Subject: Carved sideboard for our dining range

Hello,

We sell dining furniture to homes and small guesthouses. We need a long, low sideboard with four carved doors, to hold dishes and linen and to serve from or stand a television on. We expect to sell 300 a year. To reach our shop price we can pay about 600 euros each, ex works.

The carving is why people will buy it. We want large round patterns across the front, with nothing fixed to the doors that interrupts them. Linen inside must get air. A door should open with a pull of no more than 25 N and swing to at least 95 degrees. The gaps around the doors should stay under 5 mm all year, in rooms where the humidity runs from 40 to 65 per cent.

It may be up to 2.4 m long and 480 mm deep, and between 700 and 900 mm high. It stands against a wall with a skirting board 15 mm thick and 100 mm high. Robot cleaners need 100 mm of free height underneath. Two people deliver it, so please keep it under 90 kg.

Dinner plates of 280 mm must lie flat inside, and jugs 250 mm tall must stand on every level. Each shelf should take 8 kg. The top should take a 50 kg load in the worst place along its length and sag no more than 5 mm.

Many of our customers have small children. A child of 25 kg hanging on an open door must not bring the sideboard down.

Please tell us what you propose, and where you can't meet a point.

Regards,
Purchasing, dining furniture

# The design

**What the brief turns into**

The top load is 50 kg, or 500 N, in the middle of its widest span. Each shelf carries 80 N, and I allow the same on the cabinet floor. Indoor humidity of 40 to 65% puts wood at about 8 to 12% moisture. The child is 245 N at the edge of an open door.

**A two-metre top that stays flat**

1. *Two bays with a divider.* The top is 2140 mm long and 22 mm thick. Counting only 385 mm of its depth, and taking 10 GPa for acacia, 500 N in the middle of a 1005 mm bay gives 500 × 1005³ / (48 × 10,000 × 341,600) = 3.1 mm of sag. Without the divider the span is 2030 mm and the same sum gives 26 mm, so the open case loses.

2. *Panels of 20 mm, top and bottom of 22 mm, in edge-glued acacia.* With 30 mm boards throughout, the case gains about 0.027 m³, or 20 kg. That takes it from about 75 kg to about 95 kg, over the limit. An 8 mm dowel in a 20 mm edge still has 6 mm of wood on each side.

3. *Grain runs round the case.* Top, ends, divider, shelves and bottom all swell in depth together, so their glued joints aren't strained.

4. *One fixed shelf per bay.* The opening is 604 mm high, and a 20 mm shelf at mid height leaves 292 mm above and below. Two shelves would leave 188 mm, too little for the jugs. The shelf is 324 mm deep, for 280 mm plates. It can't be moved, but it braces the uprights.

**Doors that carry the picture**

5. *A pair of doors per bay, each 498 × 598 × 22 mm.* A single door per bay would put its free edge almost 1 m in front of the case and double the child's leverage.

6. *Plain slabs of MDF.* A framed panel in acacia would keep the wood grain and hold its width. But each door carries half a rosette centred on its free edge, and a 50 mm frame member there would cut through it. A solid acacia slab would keep the picture whole and pay in movement: a pair is 996 mm wide and would move about 0.26% per 1% of moisture, or 2.6 mm. A gap of 3 mm at 11% would grow to about 11 mm at 8%. MDF moves about 0.05%, or 0.5 mm a pair, and gives up the grain. A 10 mm lip on the right door lies in a rebate behind the left one and covers the gap. So the left door must open first.

7. *Pierced carving, no handles.* Over a hundred piercings per door let air in, and a finger hooks into one near the free edge.

8. *One carving for all four doors.* The pattern mirrors about the door's level centre line, so turning the slab end for end gives the other hand. Router carving with V-cutters replaces hand carving. Both choices follow from the 600 euros.

9. *Two battens behind each door* hold it flat. Their middle screw is fixed and the outer two sit in slots, so the door can move in width.

10. *35 mm cup hinges, 105 degrees.* The pivot lies 20 mm from the panel and 11.7 mm behind the door's face. A sharp front corner would swing at a radius of 20.6 mm and strike the panel. The 4 mm round on the hinge edge brings that to 19.1 mm. The cup bore leaves 8.5 mm of MDF in front, and the fan's grooves there are about 3.5 mm deep.

11. *A 15 N magnetic catch under the top* stops each door and keeps it shut.

**Six feet and a clear floor**

12. *Centre legs as well as corner legs.* With corner legs only, the front and rear aprons would span 2006 mm. If 500 N over the divider fell on the two of them alone, these 22 × 35 mm rails would sag about 53 mm. Holding that to 5 mm takes rails about 77 mm high, which leaves 75 mm underneath. With centre legs, 35 mm rails leave 117 mm.

13. *Legs under the uprights.* Ends and divider stand over the legs and the short rails, so the top's load goes down without bending the long aprons.

14. *Base set forward.* Its rear face is 50 mm in front of the case's rear, which clears the skirting.

15. *Screws that let the bottom move.* The three short rails fix the bottom at the middle of the base's depth. The twelve screws through the long aprons sit in slots with 3 mm of travel each way. The bottom moves less than 2 mm there over the year.

**Keeping it upright with a child on a door**

16. *Two wall straps.* An open door's edge is up to 0.48 m in front of the middle of the front corner feet. I estimate that about 14 kg there tips the empty case with all doors open, so it can't rely on its own weight. The straps sit 0.79 m up. Even with the case's own weight ignored, they share 245 × 0.48 / 0.79 = 149 N. I estimate that one strap bears 750 N in a suitable wall plug. That holds for a taut strap. These lie flat up the wall, and the case's rear rises as it tips, so they fold first. A stiff bracket in their place has to be worked out before release.

**Making 300 a year**

- Top, bottom, ends, divider, shelves: glued acacia panels, cut and drilled on a CNC router, edge holes in a jig. The moulding's 4 and 8 mm rounds suit stock cutters.
- Doors: 22 mm MDF, routed from the rear first, then carved, then pierced with a 4 mm end mill. The design has no undercuts.
- Legs, aprons, battens: planed strip, then routed. The leg mortises are open at the top, so the rails drop in.
- Back: 6 mm plywood in 6.5 mm grooves. Corner blocks: 18 mm plywood.
- Finish: grey-green stain under lacquer, with glue faces left bare. The doors get a sealing primer and paint in the same colour, on both faces, on all edges and in the piercings.
- Bought: hinges, catches, strike plates, cam connectors, dowels, screws, glides, wall straps.

**Order of assembly**

1. Dowel shelves and ends to the divider. Three 60 mm dowels pass through it and hold both shelves.
2. Set these on the bottom's dowels and drive nine screws from below.
3. Slide the back down its grooves and screw it to the divider.
4. Fit catches and cam bolts to the top, glue it on its dowels and lock the nine cams. They pull the joint down with no screw through the top's upper face.
5. Glue up the base, add corner blocks and glides, and screw it to the bottom.
6. Screw on the wall straps.
7. Fit out the doors on the bench and hang them by their hinge plates.
8. On site, turn the straps up and screw them to the wall.

**Check against the brief**

The model below has a 20 mm divider; a thicker one waits for your answer.

- Length: met, 2140 mm of 2400. Height: met, 800 mm between 700 and 900, and 859 mm over the straps once they are turned up, so their ends show above the top.
- Depth: met, about 424 mm of 480 over the strap screws.
- Mass: met by estimate, about 75 kg of 90.
- Free height underneath: met, 117 mm for 100.
- Skirting: met, 50 mm of room up to 152 mm high, for 15 × 100 mm.
- Plates: met, 324 mm of shelf depth for 280.
- Jugs: met, 292 mm, and 277 mm under the catches, for 250.
- Top, 50 kg: met by calculation, 3.1 mm of 5, and 3.7 mm at the 60 kg I rate it for. Both exceed the 3 mm over the doors, so such a load can jam them. Creep could add 60%, which makes 5.0 mm at 50 kg. A stiffer top must be worked out before release. Sag under a lasting load is to be tested.
- Shelf, 8 kg: met, about 0.8 mm of sag calculated with it in the middle. I rate it for 10 kg.
- Carving uninterrupted, air to the linen: met. Dust gets in too.
- Pull: met by calculation for a door that is free to open, about 16 N of 25 at the finger. The grip in the piercing is to be tested.
- Opening to 95 degrees: met for each door, at 105, while no more than one inner door is open. Missed when the two inner doors are opened together: their faces are 18.3 mm from the centre line at a right angle, so they meet at 92. Reaching 95 there takes a divider about 70 mm thick, which adds 50 mm of length and about 9 kg. At about 84 kg, the sideboard would have to be weighed against the 90 kg limit. Do you want that, or is 92 enough?
- Gaps under 5 mm all year: met by calculation. The gap between the doors of a pair is 3 mm at 11% moisture and 2.5 mm at 12%. At 8% the pair has shrunk by 996 × 0.0005 × 3 = 1.5 mm, which makes the gap 4.5 mm. That is to be measured on a trial pair at 40% humidity. Only 0.5 mm is left for errors in hanging, so each pair must be set at its hinges.
- Child on a door: not shown while the straps can fold; to be tested with stiff brackets in their place, and only with both fixed to a sound wall. The upper hinge is then pulled forwards with about 310 N, besides its share of the weight, so its screws belong in that test, above all their hold in the door's MDF.
- Price: not costed; router time and quotes must be added up against the 600 euros. The shared carving, router work and standard hardware serve it.
- A right door can't be opened while its left neighbour is shut. That misses the 25 N pull and stays open. Without the lip each door opens alone, but the gap shows. Which do you want?

design.py (build123d, millimetres) builds the pieces and their assembly, and ends with product, the parts list, where each made piece names the folder of its shop programs. Its other words: bodies: what moves as one, the first standing still; joins: how the copies of a body hold; joints: a tree, each at 0 in the pose drawn; after: joints that move first; holds_by: the pair that keeps a setting, or hand, or load; stops: copies that meet at the end of a range; order: each copy with the way it comes from, and how far; show: about six seconds of the product at work; carries: the load of its use; yearly: how many are made in a year; spec: the ratings, loads, sizes and flows of such a product; turn: leaves its place by turning. Part 1 of 2:

FILE: design.py
from functools import cache
from math import atan2, cos, degrees, radians, sin, tan

from build123d import *
from build123d.topology import SkipClean


# Case. y = 0 is the front of the doors, x = 0 the middle of the divider.
HEIGHT, BOARD, PANEL = 800, 22, 20
DOOR_W, DOOR_H, DOOR_T, GAP = 498, 598, 22, 3
OPEN_W, OPEN_H = 2 * DOOR_W + 3 * GAP, DOOR_H + 2 * GAP
CASE_D, OVERHANG, NOSE_R = 385, 35, 4
END_X = OPEN_W + PANEL
TOP_L = 2 * END_X + PANEL + 2 * OVERHANG
CEILING = HEIGHT - BOARD
FLOOR = CEILING - OPEN_H
MID = FLOOR + OPEN_H / 2
MOULDING = [(0, 6, 4), (7, 6, 4), (14, 10, 8)]  # steps from the outer face: set-back, height, radius
EASE, ARRIS = 2, 1.5  # edges that are drawn sharp are broken by sanding
BACK_Y, BACK_T, GROOVE_W, GROOVE_D = 370, 6, 6.5, 8  # the back lies in grooves and is screwed to the divider
SHELF_Y, SHELF_REAR = 45, BACK_Y - 1  # the back slides down past the shelves
BACK_L, BACK_H = 2 * OPEN_W + PANEL + 2 * GROOVE_D - 2, OPEN_H + 2 * GROOVE_D - 1
BACK_SCREW_Z = (-200, -60, 60, 200)
DOWEL, DOWEL_L, LONG_DOWEL_L, FACE_HOLE, EDGE_HOLE = 8, 35, 60, 16, 21
DOWEL_Y, SHELF_DOWEL_Y = (46, 136, 250, 340), (85, 208, 331)
FIX_Y = (78, 193, 308)  # cam connectors above
CAM_D, CAM_DEEP, CAM_DROP = 15, 14, 34  # 15 mm cam connector, drilling distance 34
BOLT_D, BOLT_THREAD, BOLT_PILOT, BOLT_DEEP = 6.3, 15, 5, 16  # the cam bolt's Euro thread
SEAT = 0.5  # room under cams and hinge cups, and between the case screws' heads and the base
PILOT, CLEAR, SINK = 2.8, 4.5, 8  # for 4 mm wood screws
SMALL_PILOT, SMALL_CLEAR, SMALL_SINK = 2.1, 3.4, 6  # for 3 mm wood screws
SHORT_DEEP, DOOR_DEEP, BLOCK_DEEP, BASE_DEEP, EDGE_DEEP = 12, 13, 14, 17, 26  # depths of the pilots
MOISTURE = 11  # per cent when cut: at 12 a pair of MDF doors has swollen 0.5 into its gap, at 8 it has shrunk 1.5
STRAP_X, STRAP_L, STRAP_W, STRAP_T = 900, 60, 12, 1  # two wall straps keep the case from tipping
STRAP_Z = (BOARD + GROOVE_D) / 2  # their screws lie midway between the back's groove and the top's face

# Base, with a cross rail to a rear centre leg
LEG, FOOT, CENTRE_LEG, CENTRE_FOOT = 42, 28, 40, 18
GLIDE_D, GLIDE, NAIL_D, NAIL_L = 16, 4, 1.6, 16
BASE_Z = FLOOR - BOARD
LEG_H = BASE_Z - GLIDE
BASE_L, BASE_D, BASE_Y = 2090, 346, -11
APRON_H, APRON_T, REVEAL = 35, 22, 3
APRON_IN = REVEAL + APRON_T / 2
LONG_APRON, SHORT_APRON = (BASE_L - CENTRE_LEG) / 2 - LEG, BASE_D - 2 * LEG
TENON_L, TENON_T, TENON_H, FIT = 18, 8, 28, 0.1
APRON_SCREW_X, SLOT_PLAY = (-350, 0, 350), 6  # slots let the bottom swell
BLOCK, BLOCK_T, BLOCK_EAR, BLOCK_SCREW, BLOCK_R = 90, 18, 18, 78, 10
LEG_PROUD = LEG - REVEAL - APRON_T

# Door fittings. On a door x runs from the free edge, y from the centre line, z = 0 is the carved face.
LAP, LAP_T, REBATE, DOOR_R = 10, 10, 11, 4
BATTEN_L, BATTEN_W, BATTEN_T, BATTEN_DROP, BATTEN_TAPER = 466, 20, 18, 10, 48
BATTEN_X, BATTEN_Y, BATTEN_SCREW_X = 24, 267, (58, 252, 446)
CUP_D, CUP_DEEP, CUP_PITCH, CUP_BACKSET = 35, 13, 48, 6  # 35 mm cup hinge, 48/6 screw pattern
HINGE_Y, CUP_EDGE = 204, 6
CUP_X = DOOR_W - CUP_EDGE - CUP_D / 2
PLATE_Y, PLATE_PITCH, PLATE_T, FLANGE_T = DOOR_T + 37, 32, 2.5, 2  # system 32 plate, set back 37 behind the door
PLATE_ROW, SET_PLAY = 20, 4  # the plate's second row of screws; slots set the height of a door and the depth of its catch
PIVOT, SWING = (20, 11.7), 105  # the hinge is drawn with one link on one pin, and without its screws for side and depth
STRIKE_X, STRIKE_Y, STRIKE_T = 22, DOOR_H / 2 - 11, 1.5
CATCH_OFF, CATCH_H, MAGNET_D, MAGNET_DROP = 18, 15, 8, 9
CATCH_FLANGE, CATCH_SCREW_Y = 6, (42, 58)

# Carving: the upper half of a door, mirrored below. It has none of a carver's undercuts
# Leaves and buds are outlined with V-cutters and keep flat tops instead of rounded ones
STEEP, OPEN = tan(radians(30)), tan(radians(45))  # run of a flank to its depth
LIFT = 0.1  # outlines lie this far above the face, so that their tips run out
BORDER, BEVEL, PIERCE_R, SINK_DEEP = 23, 2.5, 2, 7
BOLD, LINE, FINE = 4, 3, 2.5  # widths of grooves
RING_AT, RING_R, RING_LINES, ROPE_PITCH = (6, 0), 230.5, [(-10.5, BOLD), (-4.5, FINE), (4.5, FINE), (10.5, BOLD)], 3
ROSETTE_R, ROSETTE_PITCH = (4, 31, 63), (18, 10)
PETAL_R, PETAL_BAND, SCALLOPS, SCALLOP_PITCH = 106, 22, 10, 9
# Petal borders: centre, angles between which the inner and the outer line run, angle of the first scallop
PETALS = [((133, -36), (24, 124), (40, 131), 38), ((-30, 125), (-32, 69), (-38, 52), -27)]
FAN_AT, FAN_RAYS, FAN_ANGLES = (476, 277), 17, (187, 263)
FAN_TIERS = [((36, 24), (67, 44)), ((82, 54), (140, 89))]  # half axes at which its rays begin and end
FAN_ARCS = [((446, 275), (474, 258), -4), ((402, 275), (474, 231), -13), ((394, 275), (474, 224), -15)]
# Outlines run anticlockwise: x, y of each corner, and how far the arc to the next one bows out.
PIERCINGS = [
    # inside the ring
    [(26, 201, -4), (33, 151, -4), (65, 130, 8)], [(32, 143, -3), (35, 116, -3), (50, 112, 10)], [(27, 112, 6), (25, 88, -1), (41, 99, -2)],
    [(26, 79, 5), (29, 48, 6)], [(45, 95, 5), (44, 68, 6)], [(35, 53, 4), (53, 32, -1), (58, 52, -3)], [(52, 27, -3), (63, 5, -2), (90, 14, -1), (75, 31, -1)],
    [(78, 38, 8), (103, 46, 3)], [(96, 18, -2), (108, 7, -1), (118, 25, -3), (108, 35, -1)], [(120, 28, 3), (123, 1, 3), (137, 14, -2)],
    [(122, 40, -2), (123, 27, -3), (154, 25, 9)], [(143, 59, -5), (156, 25, -2), (200, 28, 7)], [(189, 20, 4), (218, 10, 2), (202, 29, 1)],
    [(205, 0, -1), (217, -12, -1), (226, 0, -1), (217, 12, -1)], [(156, 0, 6), (177, 0, 6)], [(105, 125, -3), (129, 121, 1), (133, 138, 4)],
    [(90, 94, -2), (108, 100, -3), (104, 122, 6)], [(102, 84, 5), (130, 99, -2), (105, 100, -1)], [(130, 122, -1), (130, 98, 7), (144, 127, -2)],
    [(145, 79, -2), (179, 72, 5), (156, 98, -1)], [(86, 137, 7), (102, 172, -1), (77, 174, -1)], [(103, 198, -1), (112, 176, -3), (125, 185, 2)],
    [(185, 106, -2), (204, 96, 1), (195, 116, 1)],
    # among the fronds
    [(23, 238, -1), (48, 236, -1), (26, 255, 1)], [(65, 233, -1), (94, 222, -1), (92, 240, -1)], [(97, 221, -1), (116, 212, 1), (110, 235, -1)],
    [(134, 258, 3), (127, 229, -2), (144, 231, 2)], [(136, 202, 1), (155, 189, 9)],
    [(145, 233, -2), (137, 213, -7), (156, 186, 4), (188, 215, -5), (168, 231, -3)], [(156, 252, 1), (157, 238, -1), (201, 239, 6)],
    [(184, 226, 5), (211, 224, 7)], [(162, 181, -1), (189, 154, 3), (193, 198, -5)], [(197, 186, -1), (210, 184, -2), (219, 205, 3)],
    [(212, 175, 4), (256, 190, 14)], [(229, 134, 9), (259, 175, 6)], [(192, 151, -1), (213, 120, -3), (221, 154, -2)],
    [(226, 214, -5), (241, 237, 1), (238, 255, 12)], [(244, 224, 7), (269, 194, -3), (260, 229, -2)],
    [(277, 226, 4), (283, 201, -1), (298, 208, -5), (297, 223, -1)], [(292, 162, 10), (333, 186, 9)], [(247, 109, 5), (298, 131, 10)],
    [(225, 101, 1), (239, 68, -2), (258, 94, -1)], [(257, 96, 3), (269, 80, -1), (275, 102, -1)], [(267, 67, 4), (315, 71, -6), (287, 89, 5)],
    [(304, 99, -3), (328, 88, 3), (333, 131, -1)], [(239, 63, 1), (246, 30, -2), (262, 53, -2)], [(274, 42, -4), (276, 20, 7), (298, 39, 2)],
    [(290, 45, -2), (319, 23, -2), (333, 52, 1)], [(246, 19, -1), (246, -19, -2), (273, 0, -2)], [(313, 0, 7), (330, 0, 7)],
    [(329, 19, -4), (354, 4, 5), (376, 43, -1)], [(371, 0, -1), (385, -18, -1), (395, 0, -1), (385, 18, -1)], [(401, 40, -2), (392, 3, -1), (409, 4, 4)],
    [(386, 67, -4), (428, 26, -2), (441, 40, 8)], [(430, 22, 2), (452, 1, -1), (455, 16, -1)], [(386, 82, 8), (447, 80, 6)],
    [(384, 105, 6), (441, 109, -5), (430, 127, -3), (394, 128, -6)], [(412, 130, 3), (455, 131, -3), (444, 149, 2)],
    [(352, 147, 4), (358, 116, 7), (384, 131, -5)], [(367, 189, 5), (375, 150, 1), (389, 159, -1)], [(389, 207, 15), (411, 180, -3)],
    [(398, 167, 5), (421, 152, -2), (439, 169, 1), (425, 179, -5)], [(400, 203, 4), (418, 188, -1), (414, 207, -1)],
    [(344, 237, -1), (344, 220, 1), (362, 219, -2), (362, 237, -1)], [(331, 253, 3), (344, 235, -1), (351, 249, -2)],
]
SINKS = [
    [(66, 10, 4), (66, -10, 4)], [(189, 0, 4), (204, 0, 4)], [(129, 170, -1), (143, 174, 1), (127, 184, -1)], [(37, 219, -1), (48, 209, -1), (58, 214, 1)],
    [(61, 197, -1), (77, 173, -1), (77, 191, 1)], [(178, 122, -1), (194, 118, -1), (180, 138, -1)], [(193, 61, -1), (205, 54, -1), (200, 70, -1)],
    [(215, 45, -1), (223, 37, -1), (224, 51, -1)], [(319, 27, 1), (341, 40, -1), (324, 41, -1)], [(424, 153, -1), (432, 143, -1), (437, 159, 1)],
    [(274, 53, -1), (290, 43, -1), (290, 55, -1)], [(279, 15, -1), (289, 3, -1), (301, 17, -1)], [(10, 275, -2), (20, 259, -2), (31, 275, -1)],
    [(10, 241, 1), (25, 241, 1), (21, 259, -3)], [(43, 275, -1), (50, 257, -1), (57, 275, -1)], [(189, 275, -1), (206, 257, -1), (206, 275, -1)],
    [(209, 276, 1), (209, 259, -2), (226, 275, -1)], [(267, 275, -1), (277, 257, -3), (288, 275, -1)], [(275, 259, -2), (269, 244, -1), (288, 247, -2)],
    [(319, 275, -1), (327, 262, -1), (337, 275, -1)], [(327, 264, -1), (328, 252, -1), (343, 260, -1)], [(308, 249, -1), (320, 236, -1), (321, 252, -1)],
    [(268, 147, -1), (289, 146, 1), (280, 159, 4)], [(447, 61, -3), (474, 39, -2), (473, 66, -2)], [(459, 99, -1), (475, 84, -1), (474, 113, -2)],
    [(464, 141, -1), (473, 123, 1), (473, 143, -1)], [(457, 173, -1), (474, 165, -1), (474, 178, -1)], [(453, 9, 1), (475, 2, -1), (474, 18, -1)],
    [(15, 208, 2), (26, 182, -2), (27, 198, 1)], [(0, 217, -1), (3, 194, -1), (14, 208, 1)], [(8, 123, -1), (10, 111, -1), (28, 119, 1)],
]
# Crescent cuts along the leaves: x, y of both tips, bow, width
FLUTES = [
    # upright petal
    (2, 122, 20, 132, -3, 4), (1, 113, 12, 125, -1, 3), (1, 105, 25, 114, -1, 5), (1, 99, 24, 108, -1, 5), (1, 92, 22, 96, -3, 3), (1, 77, 22, 75, -4, 4),
    (19, 146, 61, 128, -10, 5), (38, 145, 50, 105, -11, 8), (62, 135, 42, 100, -11, 5), (28, 88, 55, 100, -3, 5), (48, 79, 62, 108, 1, 6),
    (19, 134, 35, 119, -7, 3), (6, 139, 14, 178, 4, 6), (14, 142, 20, 182, 4, 6), (22, 149, 27, 185, 4, 6), (11, 203, 19, 176, 3, 5), (2, 132, 33, 139, -5, 5),
    (21, 54, 23, 88, 0, 4), (30, 83, 42, 95, 0, 4),
    # slanted petal
    (84, 104, 160, 158, -12, 6), (98, 146, 156, 163, 0, 5), (87, 120, 113, 147, -3, 5), (88, 131, 108, 148, -3, 4), (104, 124, 152, 148, -5, 4),
    (105, 80, 157, 148, 15, 6), (120, 80, 163, 150, 12, 5), (132, 82, 156, 108, 4, 5), (141, 81, 157, 103, 3, 4), (74, 68, 89, 110, 0, 5),
    (78, 70, 112, 82, -3, 5), (81, 74, 92, 98, 0, 5), (92, 83, 106, 100, -1, 4), (129, 122, 141, 136, -2, 3), (133, 122, 144, 135, 1, 3),
    (132, 138, 151, 144, 0, 3), (144, 120, 151, 143, -1, 5),
    # leaves between the petals
    (101, 152, 80, 200, 10, 6), (107, 155, 92, 201, 7, 5), (112, 158, 104, 192, 3, 4), (56, 212, 94, 188, -3, 5), (53, 206, 82, 186, -3, 4),
    (68, 210, 96, 196, -3, 4), (78, 182, 99, 174, -6, 4), (112, 159, 130, 178, 0, 5), (114, 168, 123, 184, -1, 3), (114, 156, 150, 164, -4, 5),
    (124, 168, 147, 168, -3, 3), (157, 100, 208, 80, -6, 6), (168, 104, 208, 88, -5, 5), (160, 104, 179, 123, 0, 5), (166, 105, 191, 117, -1, 5),
    (163, 110, 167, 149, 3, 5), (171, 119, 172, 145, 3, 5), (172, 93, 194, 75, -6, 5), (196, 86, 198, 66, -2, 3), (203, 82, 217, 46, 3, 5),
    (208, 77, 221, 50, 0, 5),
    # level petal
    (109, 42, 153, 30, -15, 8), (80, 42, 114, 57, -2, 5), (85, 21, 105, 50, 5, 5), (91, 19, 109, 47, 3, 4), (125, 27, 143, 23, -6, 3), (142, 28, 137, 2, -3, 5),
    (151, 32, 146, 3, -3, 5), (110, 2, 118, 24, -1, 4), (98, 17, 104, 1, -4, 4), (80, 14, 86, 1, -3, 3), (148, 3, 189, 4, -8, 5), (150, 9, 194, 8, -9, 5),
    (154, 15, 191, 19, -6, 5), (172, 27, 195, 23, -2, 3), (190, 16, 213, 8, 3, 5), (129, 1, 137, 15, 1, 3),
    # scrolls along the top border
    (24, 260, 104, 254, 17, 8), (36, 256, 102, 255, 9, 6), (52, 266, 108, 261, 10, 5), (68, 259, 120, 273, 6, 7), (76, 267, 112, 274, 4, 6),
    (88, 238, 124, 273, 3, 5), (92, 225, 106, 247, -3, 5), (97, 223, 108, 246, 1, 4), (124, 214, 136, 273, -14, 8), (127, 226, 152, 270, -13, 7),
    (110, 232, 126, 274, -7, 4), (138, 252, 184, 263, -11, 6), (143, 236, 194, 254, -17, 7), (146, 248, 168, 234, 9, 7), (163, 273, 211, 237, -7, 6),
    (176, 274, 210, 247, -5, 4), (120, 210, 156, 191, -6, 5), (180, 256, 208, 234, -4, 5), (170, 233, 219, 220, -9, 6), (184, 220, 223, 216, -3, 5),
    (180, 211, 222, 213, -3, 5), (158, 186, 191, 206, 3, 5), (184, 201, 233, 210, -5, 5), (163, 182, 192, 198, 3, 5), (192, 197, 238, 206, -5, 5),
    (210, 186, 262, 191, -12, 6), (194, 170, 262, 187, 10, 8), (190, 163, 232, 166, 5, 5), (190, 156, 223, 158, 4, 5), (219, 220, 240, 267, -15, 7),
    (210, 236, 236, 273, -12, 6), (222, 241, 245, 253, -10, 5), (240, 270, 258, 259, -2, 3), (246, 274, 272, 248, -9, 6), (238, 263, 250, 242, -6, 6),
    (231, 211, 233, 237, -1, 5), (238, 208, 240, 236, -3, 5), (240, 217, 270, 192, 6, 5), (240, 237, 260, 235, -5, 3), (282, 194, 285, 242, -19, 9),
    (279, 230, 296, 194, 13, 6), (268, 239, 314, 235, -9, 5), (295, 241, 307, 224, -5, 4), (286, 204, 332, 193, 4, 5), (296, 207, 352, 196, 3, 5),
    (312, 208, 370, 204, 4, 5), (317, 219, 375, 210, 5, 6), (344, 219, 374, 218, 3, 5), (309, 222, 326, 238, -2, 3), (334, 252, 334, 236, 5, 4),
    (318, 246, 346, 233, 4, 4),
    # acanthus fronds
    (215, 138, 266, 186, -10, 6), (223, 138, 256, 177, -6, 6), (236, 134, 262, 181, 9, 7), (240, 128, 267, 178, 10, 5), (266, 174, 350, 193, -5, 6),
    (243, 122, 302, 141, -10, 5), (247, 118, 317, 137, -10, 7), (286, 145, 346, 180, 11, 5), (300, 140, 345, 174, 5, 5), (312, 160, 348, 190, 2, 6),
    (226, 104, 320, 138, 15, 8), (272, 99, 341, 166, 12, 6), (271, 88, 338, 154, 10, 6), (272, 83, 334, 138, 8, 4), (214, 137, 223, 114, 4, 4),
    (331, 86, 341, 165, 0, 6), (339, 94, 346, 168, 0, 5), (348, 160, 362, 110, 11, 5), (350, 118, 394, 112, 6, 6), (376, 116, 391, 128, 5, 6),
    (243, 63, 333, 88, 14, 7), (262, 54, 341, 98, 17, 5), (290, 52, 346, 94, 14, 6), (292, 48, 350, 88, 14, 5), (290, 89, 326, 88, 11, 5),
    (290, 79, 330, 84, 9, 4), (326, 44, 355, 82, 6, 5), (333, 42, 358, 78, 6, 5), (322, 22, 362, 76, 9, 6), (328, 20, 367, 72, 10, 6), (358, 31, 371, 70, 4, 6),
    (364, 31, 375, 62, 3, 4), (356, 3, 378, 64, 11, 7), (366, 3, 383, 60, 9, 6), (388, 8, 386, 59, 3, 5), (393, 10, 391, 54, 5, 5), (374, 72, 412, 3, -11, 6),
    (383, 66, 427, 3, -8, 6), (400, 58, 444, 2, 1, 6), (411, 36, 419, 2, -2, 6), (344, 108, 400, 71, 10, 6), (385, 70, 467, 70, 2, 6),
    (348, 108, 402, 84, 8, 6), (347, 114, 410, 91, 8, 6), (358, 106, 462, 106, 6, 6), (385, 96, 462, 98, 3, 5), (408, 88, 462, 92, 0, 5),
    (440, 72, 466, 83, 4, 7), (440, 85, 470, 77, -6, 5), (436, 109, 468, 121, 6, 6), (405, 64, 446, 40, -5, 6), (424, 64, 465, 32, -4, 7),
    (434, 19, 470, 29, 7, 5), (252, 20, 292, 43, -18, 6), (279, 20, 299, 37, 10, 6), (296, 41, 293, 2, -14, 8), (305, 37, 303, 2, -10, 5),
    (252, 16, 290, 2, 3, 5), (262, 18, 288, 4, -3, 5), (310, 2, 340, 15, -6, 5),
    # leaves under the fan
    (366, 202, 378, 131, 22, 6), (367, 196, 385, 132, 18, 7), (369, 188, 392, 140, 16, 5), (376, 149, 425, 143, 9, 6), (379, 135, 418, 129, 3, 5),
    (382, 152, 403, 143, 3, 4), (371, 198, 395, 156, 4, 6), (376, 205, 401, 162, 7, 5), (386, 211, 402, 170, 11, 5), (392, 210, 419, 182, 8, 5),
    (444, 163, 433, 143, 1, 3), (447, 161, 439, 143, 0, 3), (446, 154, 464, 127, 5, 6), (449, 159, 467, 130, 1, 6), (451, 163, 470, 143, 0, 5),
    (453, 165, 474, 152, -3, 5), (451, 168, 474, 161, -3, 5), (442, 169, 425, 154, 1, 4), (438, 172, 464, 177, -1, 4), (428, 178, 474, 181, 0, 5),
    (438, 185, 474, 187, 1, 4),
]
# Buds and eyes: centre, half axes
BUDS = [
    (26, 126, 5, 5), (41, 110, 7, 7), (14, 89, 4, 4), (35, 76, 5, 5), (42, 60, 8, 8), (11, 70, 4, 4), (67, 37, 8, 8), (82, 30, 5, 5), (117, 34, 7, 7),
    (134, 21, 5, 5), (75, 7, 3, 3), (95, 9, 4, 4), (181, 0, 4, 4), (184, 79, 4, 4), (85, 176, 3, 3), (5, 186, 2, 2), (5, 173, 3, 3), (5, 160, 3, 3),
    (37, 267, 6, 6), (65, 268, 6, 6), (136, 225, 7, 7), (228, 127, 7, 7), (237, 111, 7, 7), (256, 74, 11, 11), (267, 30, 12, 9), (309, 90, 11, 6),
    (340, 0, 10, 10), (177, 226, 6, 6), (202, 179, 7, 7), (248, 230, 5, 5), (262, 252, 5, 5), (288, 230, 11, 6), (304, 214, 11, 5), (331, 225, 10, 5),
    (282, 168, 12, 7), (302, 154, 13, 6), (446, 120, 15, 7), (446, 30, 15, 8), (427, 188, 9, 4), (408, 175, 8, 3), (411, 147, 9, 4),
]
EYES = [(117, 111, r, r) for r in (3, 8, 14)] + [(0, 259, r, r) for r in (4, 9, 14)] + [(304, 262, 7, 3), (304, 262, 13, 7), (304, 262, 20, 11)]


def drill(places, d, deep=None):
    with Locations(*places):
        Hole(d / 2, deep)


def on(points, way):
    """Places whose z points out of the wood, along way."""
    return [Plane(p, z_dir=way).location for p in points]


def countersink(places, sunk=0):
    with Locations(*places):
        CounterSinkHole(CLEAR / 2, SINK / 2 + sunk, counter_sink_angle=90)


def screw_slot(turn, deep, play=SLOT_PLAY, clear=CLEAR, sink=SINK):
    """A countersunk slot, from z = 0 down."""
    with BuildPart() as slot:
        for width, z in ((sink, 0), (clear, (clear - sink) / 2)):
            with BuildSketch(Plane.XY.offset(z)):
                SlotCenterToCenter(play, width, rotation=turn)
        loft(ruled=True)
        with BuildSketch():
            SlotCenterToCenter(play, clear, rotation=turn)
        extrude(amount=-deep)
    return slot.part


UPRIGHT_X = (-END_X, 0, END_X)
BAY_X = [s * (OPEN_W + PANEL) / 2 for s in (-1, 1)]
BOARD_DOWELS = [(x, y, 0) for x in UPRIGHT_X for y in DOWEL_Y]
BOARD_FIXINGS = [(x, y, 0) for x in UPRIGHT_X for y in FIX_Y]
CAMS = [((x + s * PANEL / 2, y, CEILING - CAM_DROP), (s, 0, 0)) for x, s in zip(UPRIGHT_X, (1, 1, -1)) for y in FIX_Y]
CATCH_X = [x + s * CATCH_OFF for x in BAY_X for s in (-1, 1)]

CATCH_SCREWS = [(x, y, 0) for x in CATCH_X for y in CATCH_SCREW_Y]
STRAP_PILOTS = [((s * STRAP_X, CASE_D, -STRAP_Z), (0, 1, 0), PILOT, EDGE_DEEP) for s in (-1, 1)]
LONG_AT = [(s * (CENTRE_LEG + LONG_APRON) / 2, y) for y in (BASE_Y + APRON_IN, BASE_Y + BASE_D - APRON_IN) for s in (-1, 1)]
SHORT_AT = [(s * (BASE_L / 2 - APRON_IN), BASE_Y + BASE_D / 2) for s in (-1, 0, 1)]

BASE_SCREWS = [(x + dx, y) for x, y in LONG_AT for dx in APRON_SCREW_X] + SHORT_AT


@cache
def moulded_board():
    """Top or bottom, the inner face at z = 0."""
    with BuildPart() as board:
        z = -BOARD
        for back, high, radius in MOULDING:
            with Locations((0, CASE_D, z)):
                Box(TOP_L - 2 * back, CASE_D + OVERHANG - back, high, align=(Align.CENTER, Align.MAX, Align.MIN))
            z += high
            fillet(board.edges().group_by(Axis.Z)[-1].sort_by(Axis.Y)[:3], radius)
        fillet(board.edges().group_by(Axis.Z)[0].sort_by(Axis.Y)[:3], ARRIS)
        with BuildSketch(), Locations((0, BACK_Y + GROOVE_W / 2)):
            SlotCenterToCenter(BACK_L, GROOVE_W)
        extrude(amount=-GROOVE_D, mode=Mode.SUBTRACT)
        drill(BOARD_DOWELS, DOWEL, FACE_HOLE)
    return board.part


def make_top():
    with BuildPart() as top:
        add(moulded_board())
        drill(BOARD_FIXINGS, BOLT_PILOT, BOLT_DEEP)
        drill(CATCH_SCREWS, SMALL_PILOT, SHORT_DEEP)
        bore_edges(STRAP_PILOTS)
    return top.part


def make_bottom():
    with BuildPart() as bottom:
        add(moulded_board())
        countersink(on([(x, y, -BOARD) for x, y, _ in BOARD_FIXINGS], (0, 0, -1)), SEAT)
        drill(on([(x, y, -BOARD) for x, y in BASE_SCREWS], (0, 0, -1)), PILOT, BASE_DEEP)
    return bottom.part


PLATE_SCREWS = [(y, s * PLATE_PITCH / 2) for y in (PLATE_Y, PLATE_Y + PLATE_ROW) for s in (-1, 1)]
PLATE_HOLES = [(y, s * HINGE_Y + z) for s in (-1, 1) for y, z in PLATE_SCREWS]
# Edge holes of ends and divider: place, way out, diameter, depth
UPRIGHT_EDGE_HOLES = (
    [((0, y, s * OPEN_H / 2), (0, 0, s), DOWEL, EDGE_HOLE) for s in (-1, 1) for y in DOWEL_Y]
    + [((0, y, OPEN_H / 2), (0, 0, 1), DOWEL, CAM_DROP) for y in FIX_Y]
    + [((0, y, -OPEN_H / 2), (0, 0, -1), PILOT, EDGE_DEEP) for y in FIX_Y]
)
BACK_PILOTS = [((0, BACK_Y, z), (0, 1, 0), PILOT, EDGE_DEEP) for z in BACK_SCREW_Z]
SHELF_HOLES = [((s * OPEN_W / 2, y, 0), (s, 0, 0), DOWEL, EDGE_HOLE) for s in (-1, 1) for y in SHELF_DOWEL_Y]


def bore_edges(holes):
    for at, way, d, deep in holes:
        drill(on([at], way), d, deep)


def upright(deep, side, through):
    """An end or the divider; side is the way that its bored face looks."""
    face, way = side * PANEL / 2, (side, 0, 0)
    with BuildPart() as panel:
        Box(PANEL, deep, OPEN_H, align=(Align.CENTER, Align.MIN, Align.CENTER))
        fillet(panel.edges().filter_by(Axis.Z).group_by(Axis.Y)[0], NOSE_R)
        drill(on([(face, y, 0) for y in SHELF_DOWEL_Y], way), DOWEL, None if through else FACE_HOLE)
        drill(on([(face, y, z) for y, z in PLATE_HOLES], way), PILOT, None if through else SHORT_DEEP)
        drill(on([(face, y, OPEN_H / 2 - CAM_DROP) for y in FIX_Y], way), CAM_D, CAM_DEEP + SEAT)
        bore_edges(UPRIGHT_EDGE_HOLES)
    return panel.part


def end(side):
    with BuildPart() as panel:
        add(upright(CASE_D, side, through=False))
        with Locations((side * PANEL / 2, BACK_Y + GROOVE_W / 2, 0)):
            Box(2 * GROOVE_D, GROOVE_W, OPEN_H, mode=Mode.SUBTRACT)
    return panel.part


def make_left_end():
    return end(1)


def make_right_end():
    return end(-1)


def make_divider():
    with BuildPart() as panel:
        add(upright(BACK_Y, 1, through=True))
        bore_edges(BACK_PILOTS)
    return panel.part


def make_shelf():
    with BuildPart() as shelf:
        with Locations((0, SHELF_Y, 0)):
            Box(OPEN_W, SHELF_REAR - SHELF_Y, PANEL, align=(Align.CENTER, Align.MIN, Align.CENTER))
        fillet(shelf.edges().filter_by(Axis.X).group_by(Axis.Y)[0], EASE)
        bore_edges(SHELF_HOLES)
    return shelf.part


def make_back():
    with BuildPart() as back:
        Box(BACK_L, BACK_H, BACK_T, align=(Align.CENTER, Align.CENTER, Align.MAX))
        countersink([(0, z) for z in BACK_SCREW_Z])
    return back.part


BATTEN_SCREWS = [(BATTEN_X + x, s * BATTEN_Y) for s in (-1, 1) for x in BATTEN_SCREW_X]
CUPS = [(CUP_X, s * HINGE_Y) for s in (-1, 1)]
CUP_SCREWS = [(x - CUP_BACKSET, y + s * CUP_PITCH / 2) for x, y in CUPS for s in (-1, 1)]


def rear(points):
    return on([(x, y, -DOOR_T) for x, y in points], (0, 0, -1))


def polar(at, angle, r, r_y=None):
    return at[0] + r * cos(radians(angle)), at[1] + (r_y or r) * sin(radians(angle))


def gouge(outline, slope, deep):
    """What a V-cutter takes out of an outline of arcs: each flank is a cone."""
    middle = sum((Vector(x, y, LIFT) for x, y, _ in outline), Vector()) / len(outline)
    hanging = (Align.CENTER, Align.CENTER, Align.MAX)
    with BuildPart() as cut:
        with Locations(middle):
            Box(200, 200, deep, align=hanging)
        for (x, y, bow), (u, v, _) in zip(outline, outline[1:] + outline[:1]):
            chord = Vector(u - x, v - y)
            out, r = Vector(chord.Y, -chord.X).normalized(), chord.length ** 2 / 8 / bow + bow / 2
            with Locations(Plane(Vector(x, y, LIFT) + chord / 2 + out * (bow - r), -out * r, (0, 0, 1))):
                Cone(abs(r - deep * slope), abs(r), deep, align=hanging, mode=Mode.INTERSECT if bow > 0 else Mode.SUBTRACT)
    return cut.solids().sort_by_distance(middle)[0]


def groove(path, width):
    """A steep V-groove of one width along a path."""
    half = [(0, 1), (width / 2 + LIFT * STEEP, LIFT), (0, -width / 2 / STEEP)]
    ends = [Plane(path @ t, (path % t).cross(Vector(0, 0, -1)), path % t) for t in (0, 1)]
    with BuildPart() as cut:
        with BuildSketch(ends[0]):
            Polygon(*half, (-half[1][0], LIFT), align=None)
        sweep(path=path)
        for plane, way in [] if path.is_closed else zip(ends, (1, -1)):
            with BuildSketch(plane):
                Polygon(*half, align=None)
            revolve(axis=Axis(plane.origin, (0, 0, way)), revolution_arc=180)
    return cut.part


def oval(x, y, a, b, out):
    """A circle or a four-centre oval, out beyond the half axes a and b."""
    if a == b:
        return CenterArc((x, y), a + out, 0, 360)
    tip = 0.75 * b
    side = ((a - tip) ** 2 + b * b - tip * tip) / (2 * (b - tip))
    turn = degrees(atan2(side - b, a - tip))
    with BuildLine() as line:
        for k, (off, r, half) in enumerate([(a - tip, tip, turn), (b - side, side, 90 - turn)] * 2):
            CenterArc(polar((x, y), 90 * k, off), r + out, 90 * k - half, 2 * half)
    return line.wire()


def groove_paths():
    """Border, ring, rosette, petal borders, buds, eyes and fan: path and width."""
    x, y = DOOR_W - BORDER, DOOR_H / 2 - BORDER
    paths = [(FilletPolyline((-5, y), (x, y), (x, -5), radius=2), LINE)]
    paths += [(CenterArc(RING_AT, RING_R + off, -2, 96), width) for off, width in RING_LINES]
    paths += [(CenterArc((0, 0), r, -10, 110), LINE) for r in ROSETTE_R[1:]]
    paths += [(CenterArc(at, PETAL_R + s * PETAL_BAND / 2, a, b - a), BOLD) for at, *lines, _ in PETALS for s, (a, b) in zip((-1, 1), lines)]
    paths += [(oval(*bud, BOLD / 2), BOLD) for bud in BUDS] + [(oval(*eye, FINE / 2), FINE) for eye in EYES]
    paths += [(SagittaArc(*arc), BOLD) for arc in FAN_ARCS]
    for k in range(FAN_RAYS):
        angle = FAN_ANGLES[0] + k * (FAN_ANGLES[1] - FAN_ANGLES[0]) / (FAN_RAYS - 1)
        paths += [(Line(*[polar(FAN_AT, angle, *axes) for axes in tier]), FINE if k % 2 else BOLD) for tier in FAN_TIERS[k % 2:]]
    return paths


def flute(x, y, u, v, bow, width):
    return gouge([(x, y, bow + width / 2), (u, v, width / 2 - bow)], OPEN, width / 2 + 0.5)


def foliage():
    return [flute(*f) for f in FLUTES] + [gouge(outline, OPEN, SINK_DEEP) for outline in SINKS]


def rows():
    """Cuts that repeat round a centre: name, centre, angles, and the cuts at angle 0 about the origin."""
    rays = [("rays of the rosette", (0, 0), range(pitch // 2, 90, pitch), [flute(inner + 1, 0, outer - 1, 0, 0, 5)])
            for inner, outer, pitch in zip(ROSETTE_R, ROSETTE_R[1:], ROSETTE_PITCH)]
    scallop = [flute(PETAL_R - 8, 2, PETAL_R + 8, -1, -4, 5), flute(PETAL_R - 6, -1, PETAL_R + 6, -4, -1, 4)]
    scallops = [("scallops in a petal's border", at, range(a, a + SCALLOPS * SCALLOP_PITCH, SCALLOP_PITCH), scallop) for at, _, _, a in PETALS]
    return [*rays, *scallops, ("rope on the ring", RING_AT, range(1, 90, ROPE_PITCH), [flute(RING_R - 3, 0, RING_R + 3, 6, 0, 4)])]


@cache
def mouths():
    """The piercings' bevels. The floor of each is what the end mill's centre runs round."""
    return [gouge(o, STEEP, (BEVEL + PIERCE_R) / STEEP) for o in PIERCINGS]


def floor_of(mouth):
    return mouth.faces().sort_by(Axis.Z)[0]


def carve(cuts):
    """Takes the cuts from the part, in rounds of those that keep clear of each other."""
    left = [(cut, cut.bounding_box(optimal=False).wrapped) for cut in cuts]
    while left:
        now, later = [], []
        for cut, box in left:
            (now if all(box.IsOut(other) for _, other in now) else later).append((cut, box))
        add([cut for cut, _ in now], mode=Mode.SUBTRACT)
        left = later


@cache
def carved_slab():
    piercings = [extrude(offset(floor_of(m), PIERCE_R), DOOR_T, both=True) for m in mouths()]
    repeated = [Pos(at) * Rot(Z=angle) * cut for _, at, angles, cuts in rows() for angle in angles for cut in cuts]
    rounds = [piercings, mouths(), [groove(*path) for path in groove_paths()], foliage() + repeated]
    with BuildPart() as slab:
        Box(DOOR_W, DOOR_H / 2, DOOR_T, align=(Align.MIN, Align.MIN, Align.MAX))
        face = slab.edges().group_by(Axis.Z)[-1]
        fillet([face.sort_by(Axis.X)[-1], face.sort_by(Axis.Y)[-1]], DOOR_R)
        drill(rear([p for p in CUPS if p[1] > 0]), CUP_D, CUP_DEEP + SEAT)
        drill(rear([p for p in CUP_SCREWS + BATTEN_SCREWS if p[1] > 0]), PILOT, DOOR_DEEP)
        for cuts in rounds:
            carve(cuts)
        mirror(about=Plane.XZ)
    return slab.part


def door(hand):
    """hand 1 is a right door, with a lip behind its free edge; -1 a left one, rebated to lap it."""
    slab = carved_slab()
    with BuildPart() as leaf, SkipClean():
        add(slab, clean=False)
        with BuildSketch(Plane.XY.offset(-DOOR_T)), Locations((-hand * LAP / 2, 0)):
            Rectangle(LAP, DOOR_H)
        extrude(amount=LAP_T if hand > 0 else REBATE, clean=False, mode=Mode.ADD if hand > 0 else Mode.SUBTRACT)
        with BuildSketch(Plane.XY.offset(-DOOR_T)), Locations((STRIKE_X, hand * STRIKE_Y)):
            Circle(SMALL_PILOT / 2)
        extrude(amount=SHORT_DEEP, clean=False, mode=Mode.SUBTRACT)
    return leaf.part


def make_left_door():
    return door(-1)


def make_right_door():
    return door(1)


def make_batten():
    """Fixed at the middle screw; the slots let the door swell."""
    with BuildPart() as batten:
        Box(BATTEN_L, BATTEN_W, BATTEN_T, align=(Align.MIN, Align.CENTER, Align.MAX))
        fillet(batten.edges().group_by(Axis.Z)[-1], EASE)
        with BuildSketch(Plane.XZ):
            Polygon((0, 0), (0, -BATTEN_DROP), (BATTEN_TAPER, 0), align=None)
        extrude(amount=BATTEN_W, both=True, mode=Mode.SUBTRACT)
        countersink([(BATTEN_SCREW_X[1], 0)])
        with Locations(*[(x, 0) for x in BATTEN_SCREW_X[::2]]):
            add(screw_slot(0, BATTEN_T), mode=Mode.SUBTRACT)
    return batten.part


CORNER_SIDE = [(0, 0), (0, -LEG_H), (FOOT, -LEG_H), (LEG, -APRON_H), (LEG, 0)]
CENTRE_SIDE = [(CENTRE_FOOT / 2, -LEG_H), (CENTRE_LEG / 2, -APRON_H), (CENTRE_LEG / 2, 0)]


def make_corner_leg():
    """The outer corner is at the origin; the two inner faces taper."""
    with BuildPart() as leg:
        with BuildSketch(Plane.XZ):
            Polygon(*CORNER_SIDE, align=None)
        extrude(amount=LEG, dir=(0, 1, 0))
        with BuildSketch(Plane.YZ):
            Polygon(*CORNER_SIDE, align=None)
        extrude(amount=LEG, dir=(1, 0, 0), mode=Mode.INTERSECT)
        with BuildSketch():
            for at, turn in (((LEG, APRON_IN), 0), ((APRON_IN, LEG), 90)):
                with Locations(at):
                    SlotCenterToCenter(2 * TENON_L, TENON_T, rotation=turn)
        extrude(amount=-TENON_H, mode=Mode.SUBTRACT)
    return leg.part


def make_centre_leg():
    with BuildPart() as leg:
        with BuildSketch(Plane.XZ):
            Polygon(*CENTRE_SIDE, *[(-x, z) for x, z in CENTRE_SIDE[::-1]], align=None)
        extrude(amount=LEG, dir=(0, 1, 0))
        with BuildSketch(), Locations((0, APRON_IN)):
            Rectangle(CENTRE_LEG, TENON_T)
            Rectangle(TENON_T, LEG, align=(Align.CENTER, Align.MIN))
        extrude(amount=-TENON_H, mode=Mode.SUBTRACT)
    return leg.part


def block_pilots(length):
    """At both ends, so that an apron fits any place."""
    return [(s * (length / 2 + LEG_PROUD - BLOCK_SCREW), APRON_T / 2, -BLOCK_T / 2) for s in (-1, 1)]


def apron(length):
    """The top edge is at z = 0; +y is inside."""
    with BuildPart() as rail:
        Box(length, APRON_T, APRON_H, align=(Align.CENTER, Align.CENTER, Align.MAX))
        Box(length + 2 * TENON_L, TENON_T - FIT, TENON_H - FIT, align=(Align.CENTER, Align.CENTER, Align.MAX))
        drill(on(block_pilots(length), (0, 1, 0)), PILOT, BLOCK_DEEP)
    return rail.part


def make_long_apron():
    with BuildPart() as rail:
        add(apron(LONG_APRON))
        with Locations(*[Pos(x, 0, -APRON_H) * Rot(X=180) for x in APRON_SCREW_X]):
            add(screw_slot(90, APRON_H), mode=Mode.SUBTRACT)
    return rail.part


def make_short_apron():
    with BuildPart() as rail:
        add(apron(SHORT_APRON))
        countersink(on([(0, 0, -APRON_H)], (0, 0, -1)))
    return rail.part


BLOCK_SIDE = [(LEG_PROUD * 2 + 2, 0), (BLOCK, 0), (BLOCK, BLOCK_EAR), (BLOCK - 36, BLOCK_EAR)]
BLOCK_OUTLINE = BLOCK_SIDE + [(y, x) for x, y in BLOCK_SIDE[::-1]]
BLOCK_SEATS = [((BLOCK_SCREW, BLOCK_EAR, -BLOCK_T / 2), (0, 1, 0)), ((BLOCK_EAR, BLOCK_SCREW, -BLOCK_T / 2), (1, 0, 0))]


def make_corner_block():
    with BuildPart() as block:
        with BuildSketch() as plan:
            Polygon(*BLOCK_OUTLINE, align=None)
            fillet([v for v in plan.vertices() if v.X + v.Y == sum(BLOCK_SIDE[-1])], BLOCK_R)
        extrude(amount=-BLOCK_T)
        for at, way in BLOCK_SEATS:
            countersink(on([at], way))
    return block.part


# Bought parts. A hinge is drawn shut: x from the panel's face, y from the door's front.
LINK_W, LINK_T, LINK_ANGLE, PIN_D = 12, 2.5, 17, 2.4
CUP_AT = GAP + DOOR_W - CUP_X
HINGE_CUP_SCREWS = on([(CUP_AT + CUP_BACKSET, DOOR_T + FLANGE_T, s * CUP_PITCH / 2) for s in (-1, 1)], (0, 1, 0))
HINGE_PLATE_SCREWS = [Plane.YZ.offset(PLATE_T).location * Pos(at) for at in PLATE_SCREWS]


def make_hinge_arm():
    with BuildPart() as arm:
        with BuildSketch(Plane.YZ), Locations((PLATE_Y + PLATE_ROW / 2, 0)):
            RectangleRounded(PLATE_ROW + 16, PLATE_PITCH + 18, 4)
        extrude(amount=PLATE_T)
        with Locations(*HINGE_PLATE_SCREWS):
            add(screw_slot(90, PLATE_T, SET_PLAY), mode=Mode.SUBTRACT)
        with BuildSketch():
            Polygon((0, 44), (20, 44), (34, 34), (44, 34), (44, 44), (18, 70), (14, 92), (0, 92), align=None)
        extrude(amount=LINK_W / 2 + 2, both=True)
        with BuildSketch():
            with Locations(Pos(PIVOT) * Rot(Z=LINK_ANGLE)):
                Circle(2)
                Rectangle(20, LINK_T, align=(Align.MIN, Align.CENTER))
            Polygon((38.5, 16.1), (41, 17), (42, 22), (43, 36), (40, 36), (39.7, 22), (38, 18), align=None)
        extrude(amount=LINK_W / 2, both=True)
        drill([PIVOT], PIN_D + 0.1)
    return arm.part


def make_hinge_cup():
    with BuildPart() as cup:
        with BuildSketch(Plane.XZ.offset(-DOOR_T)), Locations((CUP_AT, 0)):
            Circle(CUP_D / 2 - 0.25)
        extrude(amount=CUP_DEEP)
        with BuildSketch(Plane.XZ.offset(-DOOR_T)), Locations((CUP_AT + CUP_BACKSET, 0)):
            SlotOverall(CUP_PITCH + 14, 22, rotation=90)
        extrude(amount=-FLANGE_T)
        countersink(HINGE_CUP_SCREWS)
        with BuildSketch():  # the hollow; its slanted wall stops the link
            with Locations(Pos(PIVOT) * Rot(Z=LINK_ANGLE + SWING) * Pos(-10, LINK_T / 2)):
                Rectangle(50, 40, align=(Align.MIN, Align.MAX))
            with Locations((0, DOOR_T - CUP_DEEP + 0.5)):
                Rectangle(42.3, 30, align=Align.MIN, mode=Mode.INTERSECT)
            with Locations(PIVOT):
                Circle(2.2)
        extrude(amount=LINK_W / 2 + 0.1, both=True, mode=Mode.SUBTRACT)
        with Locations(PIVOT):
            Cylinder(PIN_D / 2, LINK_W + 2)
    return cup.part


MAGNET_AT = Plane((0, DOOR_T + STRIKE_T, -MAGNET_DROP), z_dir=(0, -1, 0)).location


def make_catch():
    """Hangs under z = 0. Its magnet stops the door and keeps it shut."""
    face = DOOR_T + STRIKE_T + 0.5
    with BuildPart() as catch:
        with BuildSketch(Plane.XZ.offset(-face)) as front, Locations((0, -CATCH_H / 2)):
            Rectangle(CATCH_H, CATCH_H)
            fillet(front.vertices().group_by(Axis.Y)[0], 3)
        extrude(amount=-10)
        with Locations((0, face, 0)):
            Box(CATCH_H, 42, CATCH_FLANGE, align=(Align.CENTER, Align.MIN, Align.MAX))
        add(MAGNET_AT * make_catch_magnet(), mode=Mode.SUBTRACT)
        with Locations(*[Pos(0, y, -CATCH_FLANGE) * Rot(X=180) for y in CATCH_SCREW_Y]):
            add(screw_slot(90, CATCH_FLANGE, SET_PLAY, SMALL_CLEAR, SMALL_SINK), mode=Mode.SUBTRACT)
    return catch.part


def make_catch_magnet():
    r = MAGNET_D / 2
    return turned((r + 1, -5), (r + 1, -4), (r, -4), (r, 0))  # its rim is caught in the housing


def make_strike():
    with BuildPart() as strike:
        with BuildSketch():
            RectangleRounded(22, 20, 2)
        extrude(amount=-STRIKE_T)
        CounterSinkHole(SMALL_CLEAR / 2, SMALL_SINK / 2, counter_sink_angle=90)
    return strike.part


def make_wall_strap():
    """Hangs from its screw as shipped. On site it is turned up and screwed to the wall."""
    with BuildPart() as strap:
        with BuildSketch(), Locations((0, STRAP_L / 2)):
            SlotCenterToCenter(STRAP_L, STRAP_W, rotation=90)
        extrude(amount=-STRAP_T)
        drill([(0, 0), (0, STRAP_L)], CLEAR)
    return strap.part


def make_cam():
    """Its face is at z = 0. It is drawn locked, with the bolt along +x, half a turn from the gate."""
    with BuildPart() as cam:
        Cylinder(CAM_D / 2 - 0.05, CAM_DEEP, align=(Align.CENTER, Align.CENTER, Align.MAX))
        with Locations((0, CAM_D / 2 - 2, -PANEL / 2)):
            Box(CAM_D, CAM_D, 4, mode=Mode.SUBTRACT)
        with BuildSketch(Plane.XY.offset(3.5 - PANEL / 2)):
            Circle(4.85)
            Rectangle(CAM_D, 4, align=(Align.MAX, Align.CENTER))
        extrude(amount=-CAM_DEEP, mode=Mode.SUBTRACT)
        for turn in (0, 90):
            Box(7, 1.5, 5, rotation=(0, 0, turn), mode=Mode.SUBTRACT)
    return cam.part


def turned(*outline):
    with BuildPart() as part:
        with BuildSketch(Plane.XZ):
            Polygon((0, outline[0][1]), *outline, (0, outline[-1][1]), align=None)
        revolve(axis=Axis.Z)
    return part.part

def make_cam_bolt():
    return turned((BOLT_D / 2, -BOLT_THREAD), (BOLT_D / 2, 0), (3.8, 0), (3.8, 25), (1.9, 25), (1.9, CAM_DROP - 3.5), (3.3, CAM_DROP - 3.5), (3.3, CAM_DROP))


def make_screw(d, length):
    return turned((0.15, -length), (d / 2, 1.2 * d - length), (d / 2, -d / 2), (d, 0))


def make_pan_screw(d, length):
    return turned((0.15, -length), (d / 2, 1.2 * d - length), (d / 2, 0), (d, 0), (d, d / 2), (d / 2, 0.75 * d))


def make_dowel(length):
    r = DOWEL / 2 - 0.03
    return turned((r - 1, -length / 2), (r, 1 - length / 2), (r, length / 2 - 1), (r - 1, length / 2))


def make_glide():
    r = GLIDE_D / 2
    return turned((r - 2, -GLIDE), (r, 2 - GLIDE), (r, 0)) - make_glide_nail()


def make_glide_nail():
    return turned((NAIL_D, -2), (NAIL_D, -1.5), (NAIL_D / 2, -1.5), (NAIL_D / 2, NAIL_L - 3), (0.1, NAIL_L))


# Doors from left to right: hand, x of the face that it hangs on, how far it stands open
DOORS = [(-1, PANEL / 2 - END_X, 102), (1, -PANEL / 2, 0), (-1, PANEL / 2, 0), (1, END_X - PANEL / 2, 100)]


def pivot(hand, x):
    return Vector(x - hand * PIVOT[0], PIVOT[1], MID)


def swing(hand, x, angle):
    return Pos(pivot(hand, x)) * Rot(Z=hand * angle) * Pos(-pivot(hand, x))


def hinge_places(hand, x):
    return [Pos(x, 0, MID + s * HINGE_Y) * Rot(Y=90 + 90 * hand) for s in (-1, 1)]


def names(piece, first, last=None):
    return [f"{piece}-{n}" for n in (range(first, last + 1) if last else range(1, first + 1))]


def share(piece, each, k):
    """The copies of a piece that belong to door k."""
    return names(piece, each * k + 1, each * k + each)


if __name__ == "__main__":
    DOWN = Rot(X=180)
    leaves = [swing(h, x, a) * Pos(x - h * (GAP + DOOR_W), 0, MID) * Rot(X=90) * Rot(Z=90 - 90 * h) for h, x, a in DOORS]
    arms = [p for h, x, _ in DOORS for p in hinge_places(h, x)]
    cups = [swing(h, x, a) * p for h, x, a in DOORS for p in hinge_places(h, x)]
    battens = [p * Pos(BATTEN_X, s * BATTEN_Y, -DOOR_T - BATTEN_T) * DOWN for p in leaves for s in (-1, 1)]
    strikes = [p * Pos(STRIKE_X, d[0] * STRIKE_Y, -DOOR_T - STRIKE_T) * DOWN for p, d in zip(leaves, DOORS)]
    corners = [Pos(s * BASE_L / 2, BASE_Y + t * BASE_D, BASE_Z) * Rot(Z=90 * k) for k, (s, t) in enumerate([(-1, 0), (1, 0), (1, 1), (-1, 1)])]
    centres = [Pos(0, BASE_Y + t * BASE_D, BASE_Z) * Rot(Z=180 * t) for t in (0, 1)]
    blocks = [p * Pos(LEG - LEG_PROUD, LEG - LEG_PROUD) for p in corners]
    feet = [p * Pos(FOOT / 2, FOOT / 2, -LEG_H) for p in corners] + [p * Pos(0, LEG / 2, -LEG_H) for p in centres]
    straps = [Pos(s * STRAP_X, CASE_D + STRAP_T, CEILING + STRAP_Z) * Rot(X=-90) for s in (-1, 1)]
    sunk = FACE_HOLE - 1 - DOWEL_L / 2
    left_door, right_door, shelf, batten = make_left_door(), make_right_door(), make_shelf(), make_batten()
    corner_leg, centre_leg, block = make_corner_leg(), make_centre_leg(), make_corner_block()
    long_apron, short_apron, glide, nail = make_long_apron(), make_short_apron(), make_glide(), make_glide_nail()
    arm, cup, cam, bolt = make_hinge_arm(), make_hinge_cup(), make_cam(), make_cam_bolt()
    catch, magnet, strike = make_catch(), make_catch_magnet(), make_strike()
    dowel, long_dowel = make_dowel(DOWEL_L), make_dowel(LONG_DOWEL_L)
    screw_50, screw_45, screw_30, screw_12 = (make_screw(4, length) for length in (50, 45, 30, 12))
    catch_screw, strike_screw = make_screw(3, 16), make_screw(3, 12)
    strap, strap_screw = make_wall_strap(), make_pan_screw(4, 25)
    assembly = Compound(children=[
        Pos(0, 0, FLOOR) * make_bottom(),  # Bottom-1
        Pos(0, 0, CEILING) * Rot(Y=180) * make_top(),  # Top-1
        Pos(-END_X, 0, MID) * make_left_end(),  # Left end-1
        Pos(END_X, 0, MID) * make_right_end(),  # Right end-1
        Pos(0, 0, MID) * make_divider(),  # Divider-1
        *[Pos(x, 0, MID) * shelf for x in BAY_X],  # Shelf
        Pos(0, BACK_Y + BACK_T, MID) * Rot(X=-90) * make_back(),  # Back-1
        *[p * left_door for p in leaves[::2]],  # Left door
        *[p * right_door for p in leaves[1::2]],  # Right door
        *[p * batten for p in battens],  # Batten
        *[p * corner_leg for p in corners],  # Corner leg
        *[p * centre_leg for p in centres],  # Centre leg
        *[Pos(x, y, BASE_Z) * Rot(Z=180 * (k // 2)) * long_apron for k, (x, y) in enumerate(LONG_AT)],  # Long apron
        *[Pos(x, y, BASE_Z) * Rot(Z=90 if x > 0 else -90) * short_apron for x, y in SHORT_AT],  # Short apron
        *[p * block for p in blocks],  # Corner block
        *[p * glide for p in feet],  # Glide
        *[p * nail for p in feet],  # Glide nail
        *[p * arm for p in arms],  # Hinge arm
        *[p * cup for p in cups],  # Hinge cup
        *[Pos(x, 0, CEILING) * catch for x in CATCH_X],  # Catch
        *[Pos(x, 0, CEILING) * MAGNET_AT * magnet for x in CATCH_X],  # Catch magnet
        *[p * strike for p in strikes],  # Strike plate
        *[Pos(x, y, z) * dowel for z in (FLOOR - sunk, CEILING + sunk) for x, y, _ in BOARD_DOWELS],  # Dowel
        *[Pos(s * (END_X - PANEL / 2 + sunk), y, MID) * Rot(Y=90) * dowel for s in (-1, 1) for y in SHELF_DOWEL_Y],  # Dowel
        *[Pos(0, y, MID) * Rot(Y=90) * long_dowel for y in SHELF_DOWEL_Y],  # Long dowel
        *[Plane(at, (0, 0, 1), way).location * cam for at, way in CAMS],  # Cam
        *[Pos(x, y, CEILING) * DOWN * bolt for x, y, _ in BOARD_FIXINGS],  # Cam bolt
        *[Pos(x, y, BASE_Z + SEAT) * DOWN * screw_45 for x, y, _ in BOARD_FIXINGS],  # Case screw
        *[Pos(x, y, BASE_Z - APRON_H) * DOWN * screw_50 for x, y in BASE_SCREWS],  # Base screw
        *[p * Plane(at, z_dir=way).location * screw_30 for p in blocks for at, way in BLOCK_SEATS],  # Block screw
        *[Pos(0, BACK_Y + BACK_T, MID + z) * Rot(X=-90) * screw_30 for z in BACK_SCREW_Z],  # Back screw
        *[p * Pos(x, 0) * screw_30 for p in battens for x in BATTEN_SCREW_X],  # Batten screw
        *[p * q * screw_12 for p in cups for q in HINGE_CUP_SCREWS],  # Cup screw
        *[p * q * screw_12 for p in arms for q in HINGE_PLATE_SCREWS],  # Plate screw
        *[Pos(x, y, CEILING - CATCH_FLANGE) * DOWN * catch_screw for x, y, _ in CATCH_SCREWS],  # Catch screw
        *[p * strike_screw for p in strikes],  # Strike screw
        *[p * strap for p in straps],  # Wall strap
        *[p * strap_screw for p in straps],  # Strap screw
    ])

STAIN = "#586a69 paint"  # a grey-green stain under lacquer; on the MDF doors, paint in the same colour
HINGE = "concealed cup hinge 35 mm, 105 deg, inset, three-way adjustable, with 4-hole mounting plate"
NAIL_ON = "nail on plastic glide 16 x 4"
CATCH = "magnetic door catch 15 N with slotted flange"
WOOD = ["Top", "Bottom", "Left end", "Right end", "Divider", "Shelf", "Left door", "Right door", "Batten", "Corner leg", "Centre leg", "Long apron", "Short apron"]
LEAVES = ["Left door-1", "Right door-1", "Left door-2", "Right door-2"]
UPRIGHTS = ["Left end-1", "Divider-1", "Right end-1"]
UP, BELOW, FRONT, BEHIND, LEFT, RIGHT = (0, 0, 1), (0, 0, -1), (0, -1, 0), (0, 1, 0), (-1, 0, 0), (1, 0, 0)


def put(copies, way=None, travel=60):
    return {"put": copies, "from": way, "travel": travel} if way else {"put": copies}


def hang(k):
    """Door k is fitted out on the bench, then screwed to the case by its hinge plates."""
    hand, _, angle = DOORS[k]
    behind = (-hand * sin(radians(angle)), cos(radians(angle)), 0)
    return [
        {"group": f"door {k + 1}", "steps": [
            put([LEAVES[k]]),
            put(share("Batten", 2, k) + share("Strike plate", 1, k), behind),
            put(share("Hinge cup", 2, k) + share("Hinge arm", 2, k), behind),
            put(share("Batten screw", 6, k) + share("Strike screw", 1, k) + share("Cup screw", 4, k), behind)]},
        put([f"@door {k + 1}"], FRONT, 150),  # the inner doors too are held open to be hung
        {"put": share("Plate screw", 8, k), "path": [(-hand * (200 if angle else 700), 0, 0), (0, -600, 0)]},
    ]


product = {
    "name": "Carved four-door sideboard",
    "yearly": 300,
